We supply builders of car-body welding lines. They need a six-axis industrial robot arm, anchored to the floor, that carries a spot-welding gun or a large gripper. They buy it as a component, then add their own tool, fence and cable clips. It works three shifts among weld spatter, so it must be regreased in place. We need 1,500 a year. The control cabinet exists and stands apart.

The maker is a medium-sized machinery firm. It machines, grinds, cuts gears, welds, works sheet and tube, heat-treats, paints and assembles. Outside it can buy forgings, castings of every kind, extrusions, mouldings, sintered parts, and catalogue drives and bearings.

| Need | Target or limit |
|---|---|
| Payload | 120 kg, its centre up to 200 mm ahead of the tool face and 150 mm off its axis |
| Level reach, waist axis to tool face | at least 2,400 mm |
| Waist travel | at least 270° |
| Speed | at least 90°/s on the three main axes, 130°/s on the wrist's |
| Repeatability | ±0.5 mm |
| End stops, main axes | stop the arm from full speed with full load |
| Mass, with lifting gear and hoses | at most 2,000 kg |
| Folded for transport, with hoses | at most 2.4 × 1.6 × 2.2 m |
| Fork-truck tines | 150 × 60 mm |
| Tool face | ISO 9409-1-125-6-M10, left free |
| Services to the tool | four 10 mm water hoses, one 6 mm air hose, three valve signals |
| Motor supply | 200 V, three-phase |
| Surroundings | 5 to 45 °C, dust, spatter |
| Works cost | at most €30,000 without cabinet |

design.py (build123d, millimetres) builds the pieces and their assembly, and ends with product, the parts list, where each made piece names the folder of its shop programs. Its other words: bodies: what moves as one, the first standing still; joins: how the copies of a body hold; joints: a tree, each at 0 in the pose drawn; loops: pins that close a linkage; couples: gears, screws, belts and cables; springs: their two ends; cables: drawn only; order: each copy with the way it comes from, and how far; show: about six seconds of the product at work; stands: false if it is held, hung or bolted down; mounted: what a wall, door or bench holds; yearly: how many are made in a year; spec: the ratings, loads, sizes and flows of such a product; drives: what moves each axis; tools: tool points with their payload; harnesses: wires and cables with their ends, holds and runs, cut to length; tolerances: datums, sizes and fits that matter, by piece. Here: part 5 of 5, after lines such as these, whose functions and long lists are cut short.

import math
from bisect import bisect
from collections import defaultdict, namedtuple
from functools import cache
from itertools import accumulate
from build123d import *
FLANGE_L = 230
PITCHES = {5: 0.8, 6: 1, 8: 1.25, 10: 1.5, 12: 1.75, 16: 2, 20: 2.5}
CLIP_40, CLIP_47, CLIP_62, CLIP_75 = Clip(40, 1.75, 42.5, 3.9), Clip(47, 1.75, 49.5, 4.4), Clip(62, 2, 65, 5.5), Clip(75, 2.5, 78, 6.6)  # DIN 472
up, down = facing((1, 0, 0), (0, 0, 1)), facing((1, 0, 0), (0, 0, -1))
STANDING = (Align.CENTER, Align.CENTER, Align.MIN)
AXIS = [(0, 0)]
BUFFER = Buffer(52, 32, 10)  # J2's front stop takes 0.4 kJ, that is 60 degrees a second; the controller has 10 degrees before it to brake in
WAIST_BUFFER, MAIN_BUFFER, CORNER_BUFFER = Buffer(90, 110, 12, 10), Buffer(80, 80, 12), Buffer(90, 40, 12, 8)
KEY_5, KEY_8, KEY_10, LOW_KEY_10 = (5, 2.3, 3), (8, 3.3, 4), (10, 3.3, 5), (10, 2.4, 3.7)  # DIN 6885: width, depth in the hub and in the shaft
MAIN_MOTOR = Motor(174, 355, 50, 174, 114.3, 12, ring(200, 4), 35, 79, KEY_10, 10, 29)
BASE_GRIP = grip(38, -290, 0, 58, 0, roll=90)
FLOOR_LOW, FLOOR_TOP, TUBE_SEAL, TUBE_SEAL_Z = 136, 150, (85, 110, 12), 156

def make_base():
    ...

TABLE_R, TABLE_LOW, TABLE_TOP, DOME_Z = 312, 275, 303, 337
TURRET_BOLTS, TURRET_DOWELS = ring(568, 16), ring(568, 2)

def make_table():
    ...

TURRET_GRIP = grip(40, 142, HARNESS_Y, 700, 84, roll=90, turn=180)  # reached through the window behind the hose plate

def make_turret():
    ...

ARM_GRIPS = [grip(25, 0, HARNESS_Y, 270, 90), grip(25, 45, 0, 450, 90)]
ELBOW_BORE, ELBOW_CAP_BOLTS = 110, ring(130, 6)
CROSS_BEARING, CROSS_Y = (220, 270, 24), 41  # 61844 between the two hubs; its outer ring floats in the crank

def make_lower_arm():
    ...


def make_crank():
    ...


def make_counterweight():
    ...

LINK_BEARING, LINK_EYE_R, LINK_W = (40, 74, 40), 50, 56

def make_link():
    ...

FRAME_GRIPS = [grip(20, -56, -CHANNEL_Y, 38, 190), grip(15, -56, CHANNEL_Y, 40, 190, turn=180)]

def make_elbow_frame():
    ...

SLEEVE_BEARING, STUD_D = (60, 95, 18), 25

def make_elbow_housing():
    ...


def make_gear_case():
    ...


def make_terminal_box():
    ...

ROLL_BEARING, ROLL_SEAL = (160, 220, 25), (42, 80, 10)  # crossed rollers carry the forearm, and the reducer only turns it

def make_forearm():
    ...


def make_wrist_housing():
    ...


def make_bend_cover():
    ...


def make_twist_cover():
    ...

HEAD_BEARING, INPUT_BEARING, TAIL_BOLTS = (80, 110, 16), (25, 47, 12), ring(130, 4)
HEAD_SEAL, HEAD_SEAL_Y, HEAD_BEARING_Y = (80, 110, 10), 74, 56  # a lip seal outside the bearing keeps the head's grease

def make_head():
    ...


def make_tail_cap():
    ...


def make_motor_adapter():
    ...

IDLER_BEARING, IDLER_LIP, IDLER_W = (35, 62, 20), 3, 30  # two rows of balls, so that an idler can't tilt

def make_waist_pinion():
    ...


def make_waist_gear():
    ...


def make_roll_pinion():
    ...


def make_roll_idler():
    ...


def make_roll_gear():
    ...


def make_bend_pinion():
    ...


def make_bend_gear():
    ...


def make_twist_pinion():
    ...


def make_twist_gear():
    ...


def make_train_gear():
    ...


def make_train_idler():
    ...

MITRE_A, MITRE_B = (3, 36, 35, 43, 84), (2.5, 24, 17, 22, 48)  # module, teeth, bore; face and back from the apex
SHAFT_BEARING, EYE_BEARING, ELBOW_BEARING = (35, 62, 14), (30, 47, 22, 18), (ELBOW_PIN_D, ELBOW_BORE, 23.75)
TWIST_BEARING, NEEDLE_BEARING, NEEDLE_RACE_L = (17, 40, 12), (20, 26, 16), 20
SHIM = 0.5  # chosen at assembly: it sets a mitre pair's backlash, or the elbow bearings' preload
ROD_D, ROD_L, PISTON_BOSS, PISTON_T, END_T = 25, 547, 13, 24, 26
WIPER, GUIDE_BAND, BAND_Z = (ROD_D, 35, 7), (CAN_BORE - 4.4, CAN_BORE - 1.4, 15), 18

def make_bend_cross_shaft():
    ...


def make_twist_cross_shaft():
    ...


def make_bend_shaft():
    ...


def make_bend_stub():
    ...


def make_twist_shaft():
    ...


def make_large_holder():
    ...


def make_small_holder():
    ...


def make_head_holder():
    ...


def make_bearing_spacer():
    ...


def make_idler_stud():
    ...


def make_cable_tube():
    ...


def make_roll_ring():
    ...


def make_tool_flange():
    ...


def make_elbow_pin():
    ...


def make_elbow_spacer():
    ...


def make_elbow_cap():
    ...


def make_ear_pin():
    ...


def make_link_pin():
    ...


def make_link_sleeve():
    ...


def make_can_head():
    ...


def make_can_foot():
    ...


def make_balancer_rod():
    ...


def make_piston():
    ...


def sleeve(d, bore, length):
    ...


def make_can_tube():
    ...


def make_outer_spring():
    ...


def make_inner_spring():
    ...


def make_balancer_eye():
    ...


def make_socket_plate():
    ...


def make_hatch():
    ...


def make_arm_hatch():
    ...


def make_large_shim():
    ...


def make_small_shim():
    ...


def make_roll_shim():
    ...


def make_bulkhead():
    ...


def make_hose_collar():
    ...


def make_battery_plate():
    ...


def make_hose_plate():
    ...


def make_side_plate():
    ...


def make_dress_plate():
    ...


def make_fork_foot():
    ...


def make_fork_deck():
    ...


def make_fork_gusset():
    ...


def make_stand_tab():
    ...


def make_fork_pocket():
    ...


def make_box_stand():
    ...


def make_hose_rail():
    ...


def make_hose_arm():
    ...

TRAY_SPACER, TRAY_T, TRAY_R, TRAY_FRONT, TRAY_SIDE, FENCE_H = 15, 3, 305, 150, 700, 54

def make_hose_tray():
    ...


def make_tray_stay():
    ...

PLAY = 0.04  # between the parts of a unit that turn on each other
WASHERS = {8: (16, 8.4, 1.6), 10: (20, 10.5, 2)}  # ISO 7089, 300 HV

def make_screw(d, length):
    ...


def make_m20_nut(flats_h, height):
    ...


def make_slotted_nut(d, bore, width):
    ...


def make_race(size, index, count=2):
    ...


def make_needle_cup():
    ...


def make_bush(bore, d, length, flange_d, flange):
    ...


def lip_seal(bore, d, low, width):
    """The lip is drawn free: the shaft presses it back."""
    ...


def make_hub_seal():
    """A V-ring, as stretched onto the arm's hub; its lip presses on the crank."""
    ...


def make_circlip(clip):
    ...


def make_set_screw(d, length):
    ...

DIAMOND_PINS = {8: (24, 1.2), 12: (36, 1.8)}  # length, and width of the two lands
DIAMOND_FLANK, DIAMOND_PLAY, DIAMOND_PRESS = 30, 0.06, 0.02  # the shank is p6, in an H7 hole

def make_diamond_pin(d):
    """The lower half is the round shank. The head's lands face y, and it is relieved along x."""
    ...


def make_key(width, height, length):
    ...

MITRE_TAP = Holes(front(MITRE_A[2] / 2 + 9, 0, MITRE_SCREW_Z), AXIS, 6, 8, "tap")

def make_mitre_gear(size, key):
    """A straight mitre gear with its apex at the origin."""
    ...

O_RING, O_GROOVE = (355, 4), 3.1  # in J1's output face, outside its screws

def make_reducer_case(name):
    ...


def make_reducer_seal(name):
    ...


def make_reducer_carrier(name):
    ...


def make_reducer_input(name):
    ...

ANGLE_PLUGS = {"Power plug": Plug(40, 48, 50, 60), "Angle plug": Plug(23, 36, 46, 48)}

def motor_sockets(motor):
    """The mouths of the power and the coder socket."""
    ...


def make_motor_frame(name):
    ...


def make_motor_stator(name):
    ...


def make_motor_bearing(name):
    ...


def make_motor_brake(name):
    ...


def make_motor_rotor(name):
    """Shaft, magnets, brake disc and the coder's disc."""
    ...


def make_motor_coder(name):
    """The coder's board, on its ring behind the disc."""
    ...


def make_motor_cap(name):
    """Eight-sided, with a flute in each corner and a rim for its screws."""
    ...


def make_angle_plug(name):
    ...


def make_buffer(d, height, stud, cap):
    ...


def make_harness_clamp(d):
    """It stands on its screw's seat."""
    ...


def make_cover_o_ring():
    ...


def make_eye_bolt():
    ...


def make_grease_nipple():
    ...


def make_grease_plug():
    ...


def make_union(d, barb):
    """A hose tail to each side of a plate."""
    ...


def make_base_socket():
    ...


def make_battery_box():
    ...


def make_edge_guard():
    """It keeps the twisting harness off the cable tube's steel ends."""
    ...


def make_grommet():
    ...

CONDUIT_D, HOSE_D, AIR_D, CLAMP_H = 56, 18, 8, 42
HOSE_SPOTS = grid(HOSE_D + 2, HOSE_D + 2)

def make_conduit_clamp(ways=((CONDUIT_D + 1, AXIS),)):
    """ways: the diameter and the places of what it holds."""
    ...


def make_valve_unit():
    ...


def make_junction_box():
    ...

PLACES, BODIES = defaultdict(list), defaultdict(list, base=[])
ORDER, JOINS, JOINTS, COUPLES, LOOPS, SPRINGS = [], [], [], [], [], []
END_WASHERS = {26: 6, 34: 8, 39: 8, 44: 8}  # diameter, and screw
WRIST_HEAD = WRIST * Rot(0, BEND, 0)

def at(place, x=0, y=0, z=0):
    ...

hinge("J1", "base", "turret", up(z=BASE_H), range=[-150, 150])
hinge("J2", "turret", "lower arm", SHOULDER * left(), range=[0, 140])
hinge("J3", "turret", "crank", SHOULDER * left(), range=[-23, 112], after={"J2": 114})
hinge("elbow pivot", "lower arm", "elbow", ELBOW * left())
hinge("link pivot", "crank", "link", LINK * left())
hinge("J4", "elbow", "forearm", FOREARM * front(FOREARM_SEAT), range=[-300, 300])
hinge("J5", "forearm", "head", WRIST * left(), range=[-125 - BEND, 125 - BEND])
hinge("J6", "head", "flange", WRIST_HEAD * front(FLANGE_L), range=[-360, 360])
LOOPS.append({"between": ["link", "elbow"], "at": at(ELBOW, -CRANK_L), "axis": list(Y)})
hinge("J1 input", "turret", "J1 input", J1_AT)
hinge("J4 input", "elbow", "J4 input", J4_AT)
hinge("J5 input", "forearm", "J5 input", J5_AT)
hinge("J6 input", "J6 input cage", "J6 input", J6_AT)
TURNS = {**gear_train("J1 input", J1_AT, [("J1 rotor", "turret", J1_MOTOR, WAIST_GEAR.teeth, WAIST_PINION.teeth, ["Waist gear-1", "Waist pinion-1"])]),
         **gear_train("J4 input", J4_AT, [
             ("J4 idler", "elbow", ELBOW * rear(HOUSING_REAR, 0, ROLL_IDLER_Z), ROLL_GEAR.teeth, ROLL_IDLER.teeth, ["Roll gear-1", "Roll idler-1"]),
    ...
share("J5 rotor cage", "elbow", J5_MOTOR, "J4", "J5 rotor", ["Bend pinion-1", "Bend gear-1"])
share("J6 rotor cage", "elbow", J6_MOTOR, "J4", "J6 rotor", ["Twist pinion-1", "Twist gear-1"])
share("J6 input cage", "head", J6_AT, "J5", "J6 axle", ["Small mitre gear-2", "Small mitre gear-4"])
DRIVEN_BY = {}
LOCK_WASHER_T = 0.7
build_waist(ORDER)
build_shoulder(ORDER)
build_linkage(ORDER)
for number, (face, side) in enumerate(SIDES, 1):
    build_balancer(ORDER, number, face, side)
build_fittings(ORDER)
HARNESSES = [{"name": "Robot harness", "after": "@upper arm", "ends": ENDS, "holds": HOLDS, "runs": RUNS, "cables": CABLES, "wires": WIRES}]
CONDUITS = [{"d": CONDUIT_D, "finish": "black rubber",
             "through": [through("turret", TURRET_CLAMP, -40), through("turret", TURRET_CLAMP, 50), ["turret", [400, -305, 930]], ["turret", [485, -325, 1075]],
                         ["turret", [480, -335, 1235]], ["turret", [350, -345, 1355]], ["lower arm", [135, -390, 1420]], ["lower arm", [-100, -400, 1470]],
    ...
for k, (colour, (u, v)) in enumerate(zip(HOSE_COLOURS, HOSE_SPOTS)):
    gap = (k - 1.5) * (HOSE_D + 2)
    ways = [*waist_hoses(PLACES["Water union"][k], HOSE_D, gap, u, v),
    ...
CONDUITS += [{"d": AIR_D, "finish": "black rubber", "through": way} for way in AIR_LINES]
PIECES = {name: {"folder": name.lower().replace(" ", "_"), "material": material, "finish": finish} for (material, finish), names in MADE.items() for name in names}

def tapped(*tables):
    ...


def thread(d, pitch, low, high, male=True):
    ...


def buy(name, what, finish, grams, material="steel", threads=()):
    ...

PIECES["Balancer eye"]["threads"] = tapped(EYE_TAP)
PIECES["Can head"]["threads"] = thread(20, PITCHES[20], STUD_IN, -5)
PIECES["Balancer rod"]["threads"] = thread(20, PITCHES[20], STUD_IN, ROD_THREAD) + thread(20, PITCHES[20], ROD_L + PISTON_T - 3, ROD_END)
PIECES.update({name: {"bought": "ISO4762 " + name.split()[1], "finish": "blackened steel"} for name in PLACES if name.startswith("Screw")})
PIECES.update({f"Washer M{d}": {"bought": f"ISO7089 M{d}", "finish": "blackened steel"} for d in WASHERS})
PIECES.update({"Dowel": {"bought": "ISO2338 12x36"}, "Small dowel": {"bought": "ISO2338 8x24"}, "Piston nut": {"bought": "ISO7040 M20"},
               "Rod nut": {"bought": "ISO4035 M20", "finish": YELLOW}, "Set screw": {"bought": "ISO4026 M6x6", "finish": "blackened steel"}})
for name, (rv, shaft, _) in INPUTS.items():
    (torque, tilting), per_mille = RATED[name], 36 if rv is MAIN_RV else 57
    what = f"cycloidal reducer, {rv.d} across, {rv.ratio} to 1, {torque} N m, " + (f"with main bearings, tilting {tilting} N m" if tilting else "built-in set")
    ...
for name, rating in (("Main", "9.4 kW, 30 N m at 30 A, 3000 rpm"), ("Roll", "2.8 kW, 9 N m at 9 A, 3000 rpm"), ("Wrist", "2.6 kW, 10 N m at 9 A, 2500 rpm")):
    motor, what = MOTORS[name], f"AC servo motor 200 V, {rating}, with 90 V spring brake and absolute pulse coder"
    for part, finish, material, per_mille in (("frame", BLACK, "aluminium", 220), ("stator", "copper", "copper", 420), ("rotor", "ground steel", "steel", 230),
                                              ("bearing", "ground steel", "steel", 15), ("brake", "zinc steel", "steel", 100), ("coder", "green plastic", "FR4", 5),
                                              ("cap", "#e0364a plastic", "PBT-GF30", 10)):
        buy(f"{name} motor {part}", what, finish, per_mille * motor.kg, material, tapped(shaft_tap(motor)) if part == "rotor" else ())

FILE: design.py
# Those that sit in aluminium have extra play, which their tight seats take up when cold.
BEARINGS = {"Hub bearing": (CROSS_BEARING, "sealed ball bearing 61844, play C3", 3000), "Elbow bearing": (ELBOW_BEARING, "taper roller bearing, size 30212", 880),
            "Link bearing": (LINK_BEARING, "sealed double-row taper roller bearing", 700), "Eye bearing": (EYE_BEARING, "maintenance-free spherical plain bearing GE30-UK-2RS", 150),
            "Shaft bearing": (SHAFT_BEARING, "sealed ball bearing 6007, play C4", 155), "Sleeve bearing": (SLEEVE_BEARING, "sealed ball bearing 6012, play C4", 420),
            "Head bearing": (HEAD_BEARING, "sealed ball bearing 61916, play C4", 380), "Input bearing": (INPUT_BEARING, "sealed ball bearing, size 6005, play C4", 70),
            "Twist bearing": (TWIST_BEARING, "sealed ball bearing, size 6203", 66), "Needle bearing": (NEEDLE_BEARING, "needle bearing HK2016 with inner ring IR17x20x20", 32),
            "Roll bearing": (ROLL_BEARING, "sealed crossed roller bearing, static 135 kN and 12700 N m", 3140),
            "Idler bearing": (IDLER_BEARING, "sealed double-row angular contact ball bearing 3007-2RS", 220)}
for name, (size, what, grams) in BEARINGS.items():
    for part in ("inner ring", "outer ring"):
        buy(f"{name} {part}", "{}, {} x {} x {}".format(what, *size), "ground steel", grams / 2, "bearing steel 100Cr6")
buy("Input bearing cage", PIECES["Input bearing inner ring"]["bought"], "bright steel", 10)
for d, bolt in END_WASHERS.items():
    buy(f"End washer {d}", f"shaft end washer {bolt + 0.4} x {d} x 3", "blackened steel", d * d / 58)
for clip in (CLIP_40, CLIP_47, CLIP_62, CLIP_75):
    buy(f"Circlip {clip.bore}", f"bore circlip DIN 472 {clip.bore} x {clip.thickness}", "blackened steel", clip.bore * clip.width / 28, "spring steel")
    PIECES[f"Circlip {clip.bore}"]["flexible"] = True
buy("Earth lock washer", "serrated lock washer DIN 6798 A 6.4, under the earth lug", "zinc steel", 0.3)
for d, (length, _) in DIAMOND_PINS.items():
    buy(f"Diamond pin {d}", f"diamond locating pin {d} x {length}, hardened and ground, shank p6, head {d - DIAMOND_PLAY:g}", "ground steel", d * d * length / 190)
buy("Key 5", "parallel key DIN 6885 A 5 x 5 x 18", "bright steel", 3)
buy("Key 10", "low parallel key DIN 6885-3 A 10 x 6 x 22", "bright steel", 9)
buy("Key 8", "parallel key DIN 6885 A 8 x 7 x 25", "bright steel", 10)
buy("Large mitre gear", "mitre gear, module 3, 36 teeth, hardened and lapped, bored to order", "ground steel", 950, threads=tapped(MITRE_TAP))
buy("Small mitre gear", "mitre gear, module 2.5, 24 teeth, hardened and lapped", "ground steel", 210)
buy("Lock nut", "self-locking bearing nut KMK 8, M40 x 1.5", "blackened steel", 110, threads=thread(40, 1.5, 0, 11, False))
buy("Ear nut", "self-locking bearing nut KMK 6, M30 x 1.5", "blackened steel", 55, threads=thread(30, 1.5, 0, 9, False))
buy("Shaft nut", "self-locking bearing nut KMK 7, M35 x 1.5", "blackened steel", 70, threads=thread(35, 1.5, 0, 9, False))
buy("Elbow shim", "shim ring DIN 988 90 x 110 x 0.5", "bright steel", 12)
buy("Tube seal", "rotary shaft seal 85 x 110 x 12, NBR", "black rubber", 70, "rubber NBR")
buy("Shaft bush", "flanged sintered bronze bush 20 x 26 x 20", "bronze", 35, "sintered bronze")
buy("Rod bush", "flanged sintered bronze bush 25 x 32 x 32", "bronze", 78, "sintered bronze")
buy("Rod wiper", "press-in rod wiper 25 x 35 x 7, polyurethane", "black rubber", 5, "rubber")
buy("Guide band", "piston guide strip 15 x 1.5, bronze-filled PTFE, cut from the roll for a 174 bore", "#5a4a32 plastic", 34, "PTFE")
PIECES["Guide band"]["flexible"] = True
buy("Roll seal", "rotary shaft seal 42 x 80 x 10, NBR", "black rubber", 50, "rubber NBR")
buy("Table O-ring", "O-ring 355 x 4, NBR", "black rubber", 17, "rubber NBR")
for name in ("Elbow seal", "Head seal"):
    buy(name, "rotary shaft seal 80 x 110 x 10, NBR", "black rubber", 70, "rubber NBR")
buy("Cover O-ring", "O-ring 365 x 2.5, NBR", "black rubber", 7, "rubber NBR")
buy("Hub seal", "V-ring VL-300, NBR", "black rubber", 26, "rubber NBR")
for name, size, kj, grams in (("Buffer", BUFFER, 0.4, 130), ("Main buffer", MAIN_BUFFER, 2.5, 620), ("Corner buffer", CORNER_BUFFER, 1.3, 800), ("Waist buffer", WAIST_BUFFER, 3.9, 1400)):
    what = f"solid urethane stop buffer {size.d} x {size.height}, 90 Shore A, {kj} kJ, with {'steel cap and ' * bool(size.cap)}M{size.stud} stud"
    buy(name, what, "black rubber", grams, threads=thread(size.stud, PITCHES[size.stud], -18, 0))
for d in {grip.d for grip in (BASE_GRIP, TURRET_GRIP, *ARM_GRIPS, *FRAME_GRIPS)}:
    buy(f"Harness clamp {d}", f"cable clamp DIN 3016-1, {d} mm, band 20 wide, rubber-lined steel, for M8", "zinc steel", 10 + 0.7 * d)
buy("Tray spacer", "steel distance sleeve 8.4 x 24 x 15", "zinc steel", 46)
buy("Grease plug", "taper screw plug DIN906 M10x1, steel, hexagon socket 5", "blackened steel", 4, threads=[{**thread(10, 1, -8, 0)[0], "taper": "1:16"}])
buy("Water union", "bulkhead hose union M14x1.5, hose 10 mm", "brass", 50, "brass", thread(14, 1.5, -10, 0))
buy("Air union", "bulkhead hose union M10x1, hose 6 mm", "brass", 22, "brass", thread(10, 1, -10, 0))
buy("Eye bolt", "eye bolt DIN 580 M20", "blackened steel", 420, threads=thread(20, 2.5, -30, 0))
buy("Grease nipple", "grease nipple DIN 71412 A M6", "zinc steel", 3, threads=thread(6, 1, -5.5, 0))
for name, plug in ANGLE_PLUGS.items():
    buy(name, f"right-angle plug M{plug.thread}, keyed", "#303236 paint", plug.d ** 3 / 290, "zinc", thread(plug.thread, 1, -9, 0))
PIECES["Main motor frame"]["threads"] = [{"male": False, "d": plug.thread, "pitch": 1, "from": at(mouth), "to": at(mouth, z=-10)}
                                         for mouth, plug in zip(motor_sockets(MAIN_MOTOR), ANGLE_PLUGS.values())]
buy("Base socket", "heavy-duty modular bulkhead socket, 46 poles, 500 V, 40 A on the main motors' contacts, with leading earth contacts", "grey paint", 260, "aluminium")
buy("Battery box", "panel battery box with four alkaline C cells, 6 V, and a 0.5 A fuse", "black plastic", 420, "ABS")
buy("Edge guard", "push-in cable bush for a 78 bore, polyurethane", "black rubber", 22, "rubber")
buy("Grommet", "rubber grommet 35 x 28 x 5", "black rubber", 6, "rubber")
buy("Black clamp", "conduit clamp 56, black", "black plastic", 320, "PA6")
buy("Green clamp", "conduit clamp 56, green", "#2f8a35 plastic", 320, "PP")
buy("Hose clamp", "conduit clamp 56, black, with a star insert for four hoses of 18 and one of 8", "black plastic", 440, "PA6")
buy("Valve unit", "air valve manifold for the welding gun", "#55595e paint", 3200, "aluminium")
buy("Junction box", "junction box 204 x 180 x 118", "#b9b4aa plastic", 1400, "PC")


def copies(name, piece):
    return [place * piece for place in PLACES[name]]


if __name__ == "__main__":
    assembly = Compound(children=[
        *copies("Base", make_base()),  # Base
        *copies("Eye bolt", make_eye_bolt()),  # Eye bolt
        *copies("Earth lock washer", sleeve(11, 6.4, LOCK_WASHER_T)),  # Earth lock washer
        *copies("Screw M6x16", make_screw(6, 16)),  # Screw M6x16
        *copies("Waist buffer", make_buffer(*WAIST_BUFFER)),  # Waist buffer
        *copies("Buffer", make_buffer(*BUFFER)),  # Buffer
        *copies("Main buffer", make_buffer(*MAIN_BUFFER)),  # Main buffer
        *copies("Corner buffer", make_buffer(*CORNER_BUFFER)),  # Corner buffer
        *copies("J1 reducer case", make_reducer_case("J1")),  # J1 reducer case
        *copies("J1 reducer carrier", make_reducer_carrier("J1")),  # J1 reducer carrier
        *copies("J1 reducer input", make_reducer_input("J1")),  # J1 reducer input
        *copies("J1 reducer seal", make_reducer_seal("J1")),  # J1 reducer seal
        *copies("Screw M16x50", make_screw(16, 50)),  # Screw M16x50
        *copies("Table O-ring", Torus(sum(O_RING) / 2, O_RING[1] / 2)),  # Table O-ring
        *copies("Waist gear", make_waist_gear()),  # Waist gear
        *copies("Tube seal", lip_seal(*TUBE_SEAL[:2], 0, TUBE_SEAL[2])),  # Tube seal
        *copies("Table", make_table()),  # Table
        *copies("Cable tube", make_cable_tube()),  # Cable tube
        *copies("Edge guard", make_edge_guard()),  # Edge guard
        *copies("Grease nipple", make_grease_nipple()),  # Grease nipple
        *copies("Grease plug", make_grease_plug()),  # Grease plug
        *copies("Screw M16x80", make_screw(16, 80)),  # Screw M16x80
        *copies("Dowel", Cylinder(6, 36, align=STANDING)),  # Dowel
        *copies("Diamond pin 8", make_diamond_pin(8)),  # Diamond pin 8
        *copies("Diamond pin 12", make_diamond_pin(12)),  # Diamond pin 12
        *copies("Turret", make_turret()),  # Turret
        *copies("Ear pin", make_ear_pin()),  # Ear pin
        *copies("Ear nut", make_slotted_nut(45, 30, 9)),  # Ear nut
        *copies("Main motor frame", make_motor_frame("Main")),  # Main motor frame
        *copies("Main motor rotor", make_motor_rotor("Main")),  # Main motor rotor
        *copies("Main motor stator", make_motor_stator("Main")),  # Main motor stator
        *copies("Main motor bearing", make_motor_bearing("Main")),  # Main motor bearing
        *copies("Main motor brake", make_motor_brake("Main")),  # Main motor brake
        *copies("Main motor coder", make_motor_coder("Main")),  # Main motor coder
        *copies("Main motor cap", make_motor_cap("Main")),  # Main motor cap
        *copies("Waist pinion", make_waist_pinion()),  # Waist pinion
        *copies("Screw M10x70", make_screw(10, 70)),  # Screw M10x70

        *copies("Screw M12x40", make_screw(12, 40)),  # Screw M12x40
        *copies("Lower arm", make_lower_arm()),  # Lower arm
        *copies("Hub seal", make_hub_seal()),  # Hub seal
        *copies("Hub bearing inner ring", make_race(CROSS_BEARING, 0)),  # Hub bearing inner ring
        *copies("Hub bearing outer ring", make_race(CROSS_BEARING, 1)),  # Hub bearing outer ring
        *copies("Crank", make_crank()),  # Crank
        *copies("Main reducer case", make_reducer_case("Main")),  # Main reducer case
        *copies("Main reducer carrier", make_reducer_carrier("Main")),  # Main reducer carrier
        *copies("Main reducer input", make_reducer_input("Main")),  # Main reducer input
        *copies("Main reducer seal", make_reducer_seal("Main")),  # Main reducer seal
        *copies("Screw M16x140", make_screw(16, 140)),  # Screw M16x140
        *copies("Motor adapter", make_motor_adapter()),  # Motor adapter
        *copies("Screw M12x70", make_screw(12, 70)),  # Screw M12x70
        *copies("Link", make_link()),  # Link
        *copies("Link bearing inner ring", make_race(LINK_BEARING, 0)),  # Link bearing inner ring
        *copies("Link bearing outer ring", make_race(LINK_BEARING, 1)),  # Link bearing outer ring
        *copies("Circlip 75", make_circlip(CLIP_75)),  # Circlip 75
        *copies("Link pin", make_link_pin()),  # Link pin
        *copies("Screw M8x25", make_screw(8, 25)),  # Screw M8x25
        *copies("Link sleeve", make_link_sleeve()),  # Link sleeve
        *copies("Lock nut", make_slotted_nut(58, 40, 11)),  # Lock nut
        *copies("Counterweight", make_counterweight()),  # Counterweight
        *copies("Screw M16x100", make_screw(16, 100)),  # Screw M16x100
        *copies("Elbow housing", make_elbow_housing()),  # Elbow housing
        *copies("Small dowel", Cylinder(4, 24, align=STANDING)),  # Small dowel
        *copies("Forearm", make_forearm()),  # Forearm
        *copies("Roll ring", make_roll_ring()),  # Roll ring
        *copies("Roll shim", make_roll_shim()),  # Roll shim
        *copies("Roll seal", lip_seal(*ROLL_SEAL[:2], 0, ROLL_SEAL[2])),  # Roll seal
        *copies("Roll bearing inner ring", make_race(ROLL_BEARING, 0)),  # Roll bearing inner ring
        *copies("Roll bearing outer ring", make_race(ROLL_BEARING, 1)),  # Roll bearing outer ring
        *copies("J4 reducer case", make_reducer_case("J4")),  # J4 reducer case
        *copies("J4 reducer carrier", make_reducer_carrier("J4")),  # J4 reducer carrier
        *copies("J4 reducer input", make_reducer_input("J4")),  # J4 reducer input
        *copies("J4 reducer seal", make_reducer_seal("J4")),  # J4 reducer seal
        *copies("Screw M12x120", make_screw(12, 120)),  # Screw M12x120
        *copies("Screw M8x60", make_screw(8, 60)),  # Screw M8x60
        *copies("Sleeve bearing inner ring", make_race(SLEEVE_BEARING, 0)),  # Sleeve bearing inner ring
        *copies("Sleeve bearing outer ring", make_race(SLEEVE_BEARING, 1)),  # Sleeve bearing outer ring
        *copies("Roll gear", make_roll_gear()),  # Roll gear
        *copies("Idler stud", make_idler_stud()),  # Idler stud
        *copies("Roll idler", make_roll_idler()),  # Roll idler
        *copies("Idler bearing inner ring", make_race(IDLER_BEARING, 0)),  # Idler bearing inner ring
        *copies("Idler bearing outer ring", make_race(IDLER_BEARING, 1)),  # Idler bearing outer ring
        *copies("Shaft bearing inner ring", make_race(SHAFT_BEARING, 0)),  # Shaft bearing inner ring
        *copies("Shaft bearing outer ring", make_race(SHAFT_BEARING, 1)),  # Shaft bearing outer ring
        *copies("Circlip 62", make_circlip(CLIP_62)),  # Circlip 62
        *copies("End washer 44", sleeve(44, 8.4, 3)),  # End washer 44
        *copies("Screw M8x65", make_screw(8, 65)),  # Screw M8x65
        *copies("Wrist housing", make_wrist_housing()),  # Wrist housing
        *copies("Large holder", make_large_holder()),  # Large holder
        *copies("Large shim", make_large_shim()),  # Large shim
        *copies("Bearing spacer", make_bearing_spacer()),  # Bearing spacer
        *copies("Bend stub", make_bend_stub()),  # Bend stub
        *copies("Key 10", make_key(10, 6, 22)),  # Key 10
        *copies("Large mitre gear", make_mitre_gear(MITRE_A, LOW_KEY_10)),  # Large mitre gear
        *copies("Set screw", make_set_screw(6, 6)),  # Set screw
        *copies("Twist bearing inner ring", make_race(TWIST_BEARING, 0)),  # Twist bearing inner ring
        *copies("Twist bearing outer ring", make_race(TWIST_BEARING, 1)),  # Twist bearing outer ring
        *copies("Circlip 40", make_circlip(CLIP_40)),  # Circlip 40
        *copies("Bend shaft", make_bend_shaft()),  # Bend shaft
        *copies("Shaft bush", make_bush(20, 26, 20, 32, 3)),  # Shaft bush
        *copies("Twist shaft", make_twist_shaft()),  # Twist shaft
        *copies("Key 5", make_key(5, 5, 18)),  # Key 5
        *copies("Needle bearing inner ring", sleeve(NEEDLE_BEARING[0] - PLAY, 17, NEEDLE_RACE_L)),  # Needle bearing inner ring
        *copies("Needle bearing outer ring", make_needle_cup()),  # Needle bearing outer ring
        *copies("Small mitre gear", make_mitre_gear(MITRE_B, KEY_5)),  # Small mitre gear
        *copies("End washer 26", sleeve(26, 6.4, 3)),  # End washer 26
        *copies("Screw M8x16", make_screw(8, 16)),  # Screw M8x16
        *copies("Screw M6x20", make_screw(6, 20)),  # Screw M6x20
        *copies("Head", make_head()),  # Head
        *copies("Input bearing inner ring", make_race(INPUT_BEARING, 0, 3)),  # Input bearing inner ring
        *copies("Input bearing outer ring", make_race(INPUT_BEARING, 2, 3)),  # Input bearing outer ring
        *copies("Input bearing cage", make_race(INPUT_BEARING, 1, 3)),  # Input bearing cage
        *copies("J6 reducer case", make_reducer_case("J6")),  # J6 reducer case
        *copies("J6 reducer carrier", make_reducer_carrier("J6")),  # J6 reducer carrier
        *copies("J6 reducer input", make_reducer_input("J6")),  # J6 reducer input
        *copies("J6 reducer seal", make_reducer_seal("J6")),  # J6 reducer seal
        *copies("Screw M6x35", make_screw(6, 35)),  # Screw M6x35
        *copies("Tail cap", make_tail_cap()),  # Tail cap
        *copies("Screw M6x40", make_screw(6, 40)),  # Screw M6x40
        *copies("Tool flange", make_tool_flange()),  # Tool flange
        *copies("Head bearing inner ring", make_race(HEAD_BEARING, 0)),  # Head bearing inner ring
        *copies("Head bearing outer ring", make_race(HEAD_BEARING, 1)),  # Head bearing outer ring
        *copies("Head seal", lip_seal(*HEAD_SEAL[:2], 0, HEAD_SEAL[2])),  # Head seal
        *copies("J5 reducer case", make_reducer_case("J5")),  # J5 reducer case
        *copies("J5 reducer carrier", make_reducer_carrier("J5")),  # J5 reducer carrier
        *copies("J5 reducer input", make_reducer_input("J5")),  # J5 reducer input
        *copies("J5 reducer seal", make_reducer_seal("J5")),  # J5 reducer seal
        *copies("Screw M8x30", make_screw(8, 30)),  # Screw M8x30
        *copies("Screw M10x80", make_screw(10, 80)),  # Screw M10x80
        *copies("Bend cross shaft", make_bend_cross_shaft()),  # Bend cross shaft
        *copies("End washer 39", sleeve(39, 8.4, 3)),  # End washer 39
        *copies("Key 8", make_key(8, 7, 25)),  # Key 8
        *copies("Train gear", make_train_gear()),  # Train gear
        *copies("End washer 34", sleeve(34, 8.4, 3)),  # End washer 34
        *copies("Twist cross shaft", make_twist_cross_shaft()),  # Twist cross shaft
        *copies("Small holder", make_small_holder()),  # Small holder
        *copies("Head holder", make_head_holder()),  # Head holder
        *copies("Small shim", make_small_shim()),  # Small shim
        *copies("Train idler", make_train_idler()),  # Train idler
        *copies("Bend cover", make_bend_cover()),  # Bend cover
        *copies("Screw M6x70", make_screw(6, 70)),  # Screw M6x70
        *copies("Twist cover", make_twist_cover()),  # Twist cover
        *copies("Cover O-ring", make_cover_o_ring()),  # Cover O-ring
        *copies("Screw M6x60", make_screw(6, 60)),  # Screw M6x60
        *copies("Washer M10", sleeve(*WASHERS[10])),  # Washer M10
        *copies("Screw M10x50", make_screw(10, 50)),  # Screw M10x50
        *copies("Bend gear", make_bend_gear()),  # Bend gear
        *copies("Shaft nut", make_slotted_nut(52, 35, 9)),  # Shaft nut
        *copies("Twist gear", make_twist_gear()),  # Twist gear
        *copies("Gear case", make_gear_case()),  # Gear case
        *copies("Washer M8", sleeve(*WASHERS[8])),  # Washer M8
        *copies("Screw M8x35", make_screw(8, 35)),  # Screw M8x35
        *copies("Roll motor frame", make_motor_frame("Roll")),  # Roll motor frame
        *copies("Roll motor rotor", make_motor_rotor("Roll")),  # Roll motor rotor
        *copies("Roll motor stator", make_motor_stator("Roll")),  # Roll motor stator
        *copies("Roll motor bearing", make_motor_bearing("Roll")),  # Roll motor bearing
        *copies("Roll motor brake", make_motor_brake("Roll")),  # Roll motor brake
        *copies("Roll motor coder", make_motor_coder("Roll")),  # Roll motor coder
        *copies("Roll motor cap", make_motor_cap("Roll")),  # Roll motor cap
        *copies("Roll pinion", make_roll_pinion()),  # Roll pinion
        *copies("Screw M8x20", make_screw(8, 20)),  # Screw M8x20
        *copies("Wrist motor frame", make_motor_frame("Wrist")),  # Wrist motor frame
        *copies("Wrist motor rotor", make_motor_rotor("Wrist")),  # Wrist motor rotor
        *copies("Wrist motor stator", make_motor_stator("Wrist")),  # Wrist motor stator
        *copies("Wrist motor bearing", make_motor_bearing("Wrist")),  # Wrist motor bearing
        *copies("Wrist motor brake", make_motor_brake("Wrist")),  # Wrist motor brake
        *copies("Wrist motor coder", make_motor_coder("Wrist")),  # Wrist motor coder
        *copies("Wrist motor cap", make_motor_cap("Wrist")),  # Wrist motor cap
        *copies("Bend pinion", make_bend_pinion()),  # Bend pinion
        *copies("Twist pinion", make_twist_pinion()),  # Twist pinion
        *copies("Elbow frame", make_elbow_frame()),  # Elbow frame
        *copies("Screw M16x55", make_screw(16, 55)),  # Screw M16x55
        *copies("Elbow pin", make_elbow_pin()),  # Elbow pin
        *copies("Elbow spacer", make_elbow_spacer()),  # Elbow spacer
        *copies("Elbow seal", lip_seal(80, ELBOW_BORE, 0, 10)),  # Elbow seal
        *copies("Elbow bearing inner ring", make_race(ELBOW_BEARING, 0)),  # Elbow bearing inner ring
        *copies("Elbow bearing outer ring", make_race(ELBOW_BEARING, 1)),  # Elbow bearing outer ring
        *copies("Elbow shim", sleeve(109.8, 90, SHIM)),  # Elbow shim
        *copies("Elbow cap", make_elbow_cap()),  # Elbow cap
        *copies("Terminal box", make_terminal_box()),  # Terminal box
        *copies("Can tube", make_can_tube()),  # Can tube
        *copies("Can foot", make_can_foot()),  # Can foot
        *copies("Rod bush", make_bush(ROD_D, 32, 32, 39, 3.5)),  # Rod bush
        *copies("Rod wiper", lip_seal(*WIPER[:2], 0, WIPER[2])),  # Rod wiper
        *copies("Outer spring", make_outer_spring()),  # Outer spring
        *copies("Inner spring", make_inner_spring()),  # Inner spring
        *copies("Balancer rod", make_balancer_rod()),  # Balancer rod
        *copies("Piston", make_piston()),  # Piston
        *copies("Guide band", sleeve(GUIDE_BAND[1], GUIDE_BAND[0], GUIDE_BAND[2])),  # Guide band
        *copies("Piston nut", make_m20_nut(18, 24)),  # Piston nut
        *copies("Can head", make_can_head()),  # Can head
        *copies("Rod nut", make_m20_nut(10, 10)),  # Rod nut
        *copies("Balancer eye", make_balancer_eye()),  # Balancer eye
        *copies("Eye bearing inner ring", make_race(EYE_BEARING, 0)),  # Eye bearing inner ring
        *copies("Eye bearing outer ring", make_race(EYE_BEARING, 1)),  # Eye bearing outer ring
        *copies("Circlip 47", make_circlip(CLIP_47)),  # Circlip 47
        *copies("Harness clamp 38", make_harness_clamp(38)),  # Harness clamp 38
        *copies("Harness clamp 40", make_harness_clamp(40)),  # Harness clamp 40
        *copies("Harness clamp 25", make_harness_clamp(25)),  # Harness clamp 25
        *copies("Harness clamp 20", make_harness_clamp(20)),  # Harness clamp 20
        *copies("Harness clamp 15", make_harness_clamp(15)),  # Harness clamp 15
        *copies("Power plug", make_angle_plug("Power plug")),  # Power plug
        *copies("Angle plug", make_angle_plug("Angle plug")),  # Angle plug
        *copies("Arm hatch", make_arm_hatch()),  # Arm hatch
        *copies("Socket plate", make_socket_plate()),  # Socket plate
        *copies("Base socket", make_base_socket()),  # Base socket
        *copies("Screw M5x10", make_screw(5, 10)),  # Screw M5x10
        *copies("Battery plate", make_battery_plate()),  # Battery plate
        *copies("Grommet", make_grommet()),  # Grommet
        *copies("Battery box", make_battery_box()),  # Battery box
        *copies("Screw M5x16", make_screw(5, 16)),  # Screw M5x16
        *copies("Hatch", make_hatch()),  # Hatch
        *copies("Hose plate", make_hose_plate()),  # Hose plate
        *copies("Black clamp", make_conduit_clamp()),  # Black clamp
        *copies("Screw M8x80", make_screw(8, 80)),  # Screw M8x80
        *copies("Side plate", make_side_plate()),  # Side plate
        *copies("Fork deck", make_fork_deck()),  # Fork deck
        *copies("Fork pocket", make_fork_pocket()),  # Fork pocket
        *copies("Fork foot", make_fork_foot()),  # Fork foot
        *copies("Fork gusset", make_fork_gusset()),  # Fork gusset
        *copies("Screw M16x40", make_screw(16, 40)),  # Screw M16x40
        *copies("Dress plate", make_dress_plate()),  # Dress plate
        *copies("Hose rail", make_hose_rail()),  # Hose rail
        *copies("Green clamp", make_conduit_clamp()),  # Green clamp
        *copies("Valve unit", make_valve_unit()),  # Valve unit
        *copies("Hose arm", make_hose_arm()),  # Hose arm
        *copies("Hose collar", make_hose_collar()),  # Hose collar
        *copies("Screw M8x45", make_screw(8, 45)),  # Screw M8x45
        *copies("Bulkhead", make_bulkhead()),  # Bulkhead
        *copies("Water union", make_union(14, 10)),  # Water union
        *copies("Air union", make_union(10, 6)),  # Air union
        *copies("Tray stay", make_tray_stay()),  # Tray stay
        *copies("Tray spacer", sleeve(24, 8.4, TRAY_SPACER)),  # Tray spacer
        *copies("Hose tray", make_hose_tray()),  # Hose tray
        *copies("Hose clamp", make_conduit_clamp([(HOSE_D, HOSE_SPOTS), (AIR_D, AXIS)])),  # Hose clamp
        *copies("Screw M8x90", make_screw(8, 90)),  # Screw M8x90
        *copies("Box stand", make_box_stand()),  # Box stand
        *copies("Stand tab", make_stand_tab()),  # Stand tab
        *copies("Junction box", make_junction_box()),  # Junction box
        *copies("Screw M6x120", make_screw(6, 120)),  # Screw M6x120
    ])

# Rated torque is the lesser of the reducer's and of motor x ratio x 0.85.
# At full lean, weight and payload put about 5200 N m on J2, and the balancers take 4100 of it; the drive holds about 2000 at most, at 40 degrees.
DRIVES = {"J1": (3100, 7800, 100), "J2": (4000, 10000, 110), "J3": (4000, 10000, 100), "J4": (650, 1900, 210), "J5": (600, 1500, 150), "J6": (410, 1030, 210)}

product = {
    "name": "Six-axis industrial robot, 120 kg, parallel-link elbow",
    "yearly": 1500,
    "pieces": PIECES,
    "bodies": dict(BODIES),
    "joins": JOINS,
    "joints": JOINTS,
    "loops": LOOPS,
    "couples": COUPLES,
    "springs": SPRINGS,
    "drives": [{"joint": joint, "by": DRIVEN_BY[joint], "rated": rated, "peak": peak, "speed": speed, "brake": True, **({"with": "J4"} if joint in ("J5", "J6") else {})}
               for joint, (rated, peak, speed) in DRIVES.items()],
    "tools": [{"on": "Tool flange-1", "at": at(WRIST_HEAD, FLANGE_L), "payload_kg": 120}],
    "harnesses": HARNESSES,
    "cables": CONDUITS,
    "order": ORDER,
    "show": [{"move": {"J2": 60, "J3": 5, "J5": -30}, "seconds": 1.2},
             {"move": {"J1": -50, "J2": 95, "J3": 30, "J5": -30, "J6": 45}, "seconds": 1.3},
             {"move": {"J1": -50, "J2": 102, "J3": 38, "J5": -38}, "seconds": 0.5},
             {"move": {"J1": 35, "J2": 80, "J3": 0, "J4": 70, "J5": -45, "J6": -60}, "seconds": 1.6},
             {"move": {"J1": 0, "J2": 0, "J3": 0, "J4": 0, "J5": 0, "J6": 0}, "seconds": 1.6}],
    "stands": False,  # it works anchored, inside a fence whose contacts are in the stop circuit
    "mounted": ["Base-1"],
    # The pin holes that set the turret on J1's axis are reamed through the jig's bushes, and gauged.
    "tolerances": {name: {"features": [{"at": at(up(*point, z)), "d": 12, "size": "H7", "position": 0.06} for point in TURRET_DOWELS]}
                   for name, z in (("Table", TABLE_TOP - 10), ("Turret", TABLE_TOP + 10))},
    "spec": {"grams": 1780000, "volts": 200, "mates": [["Tool flange-1", "PCD 125"]]},
}
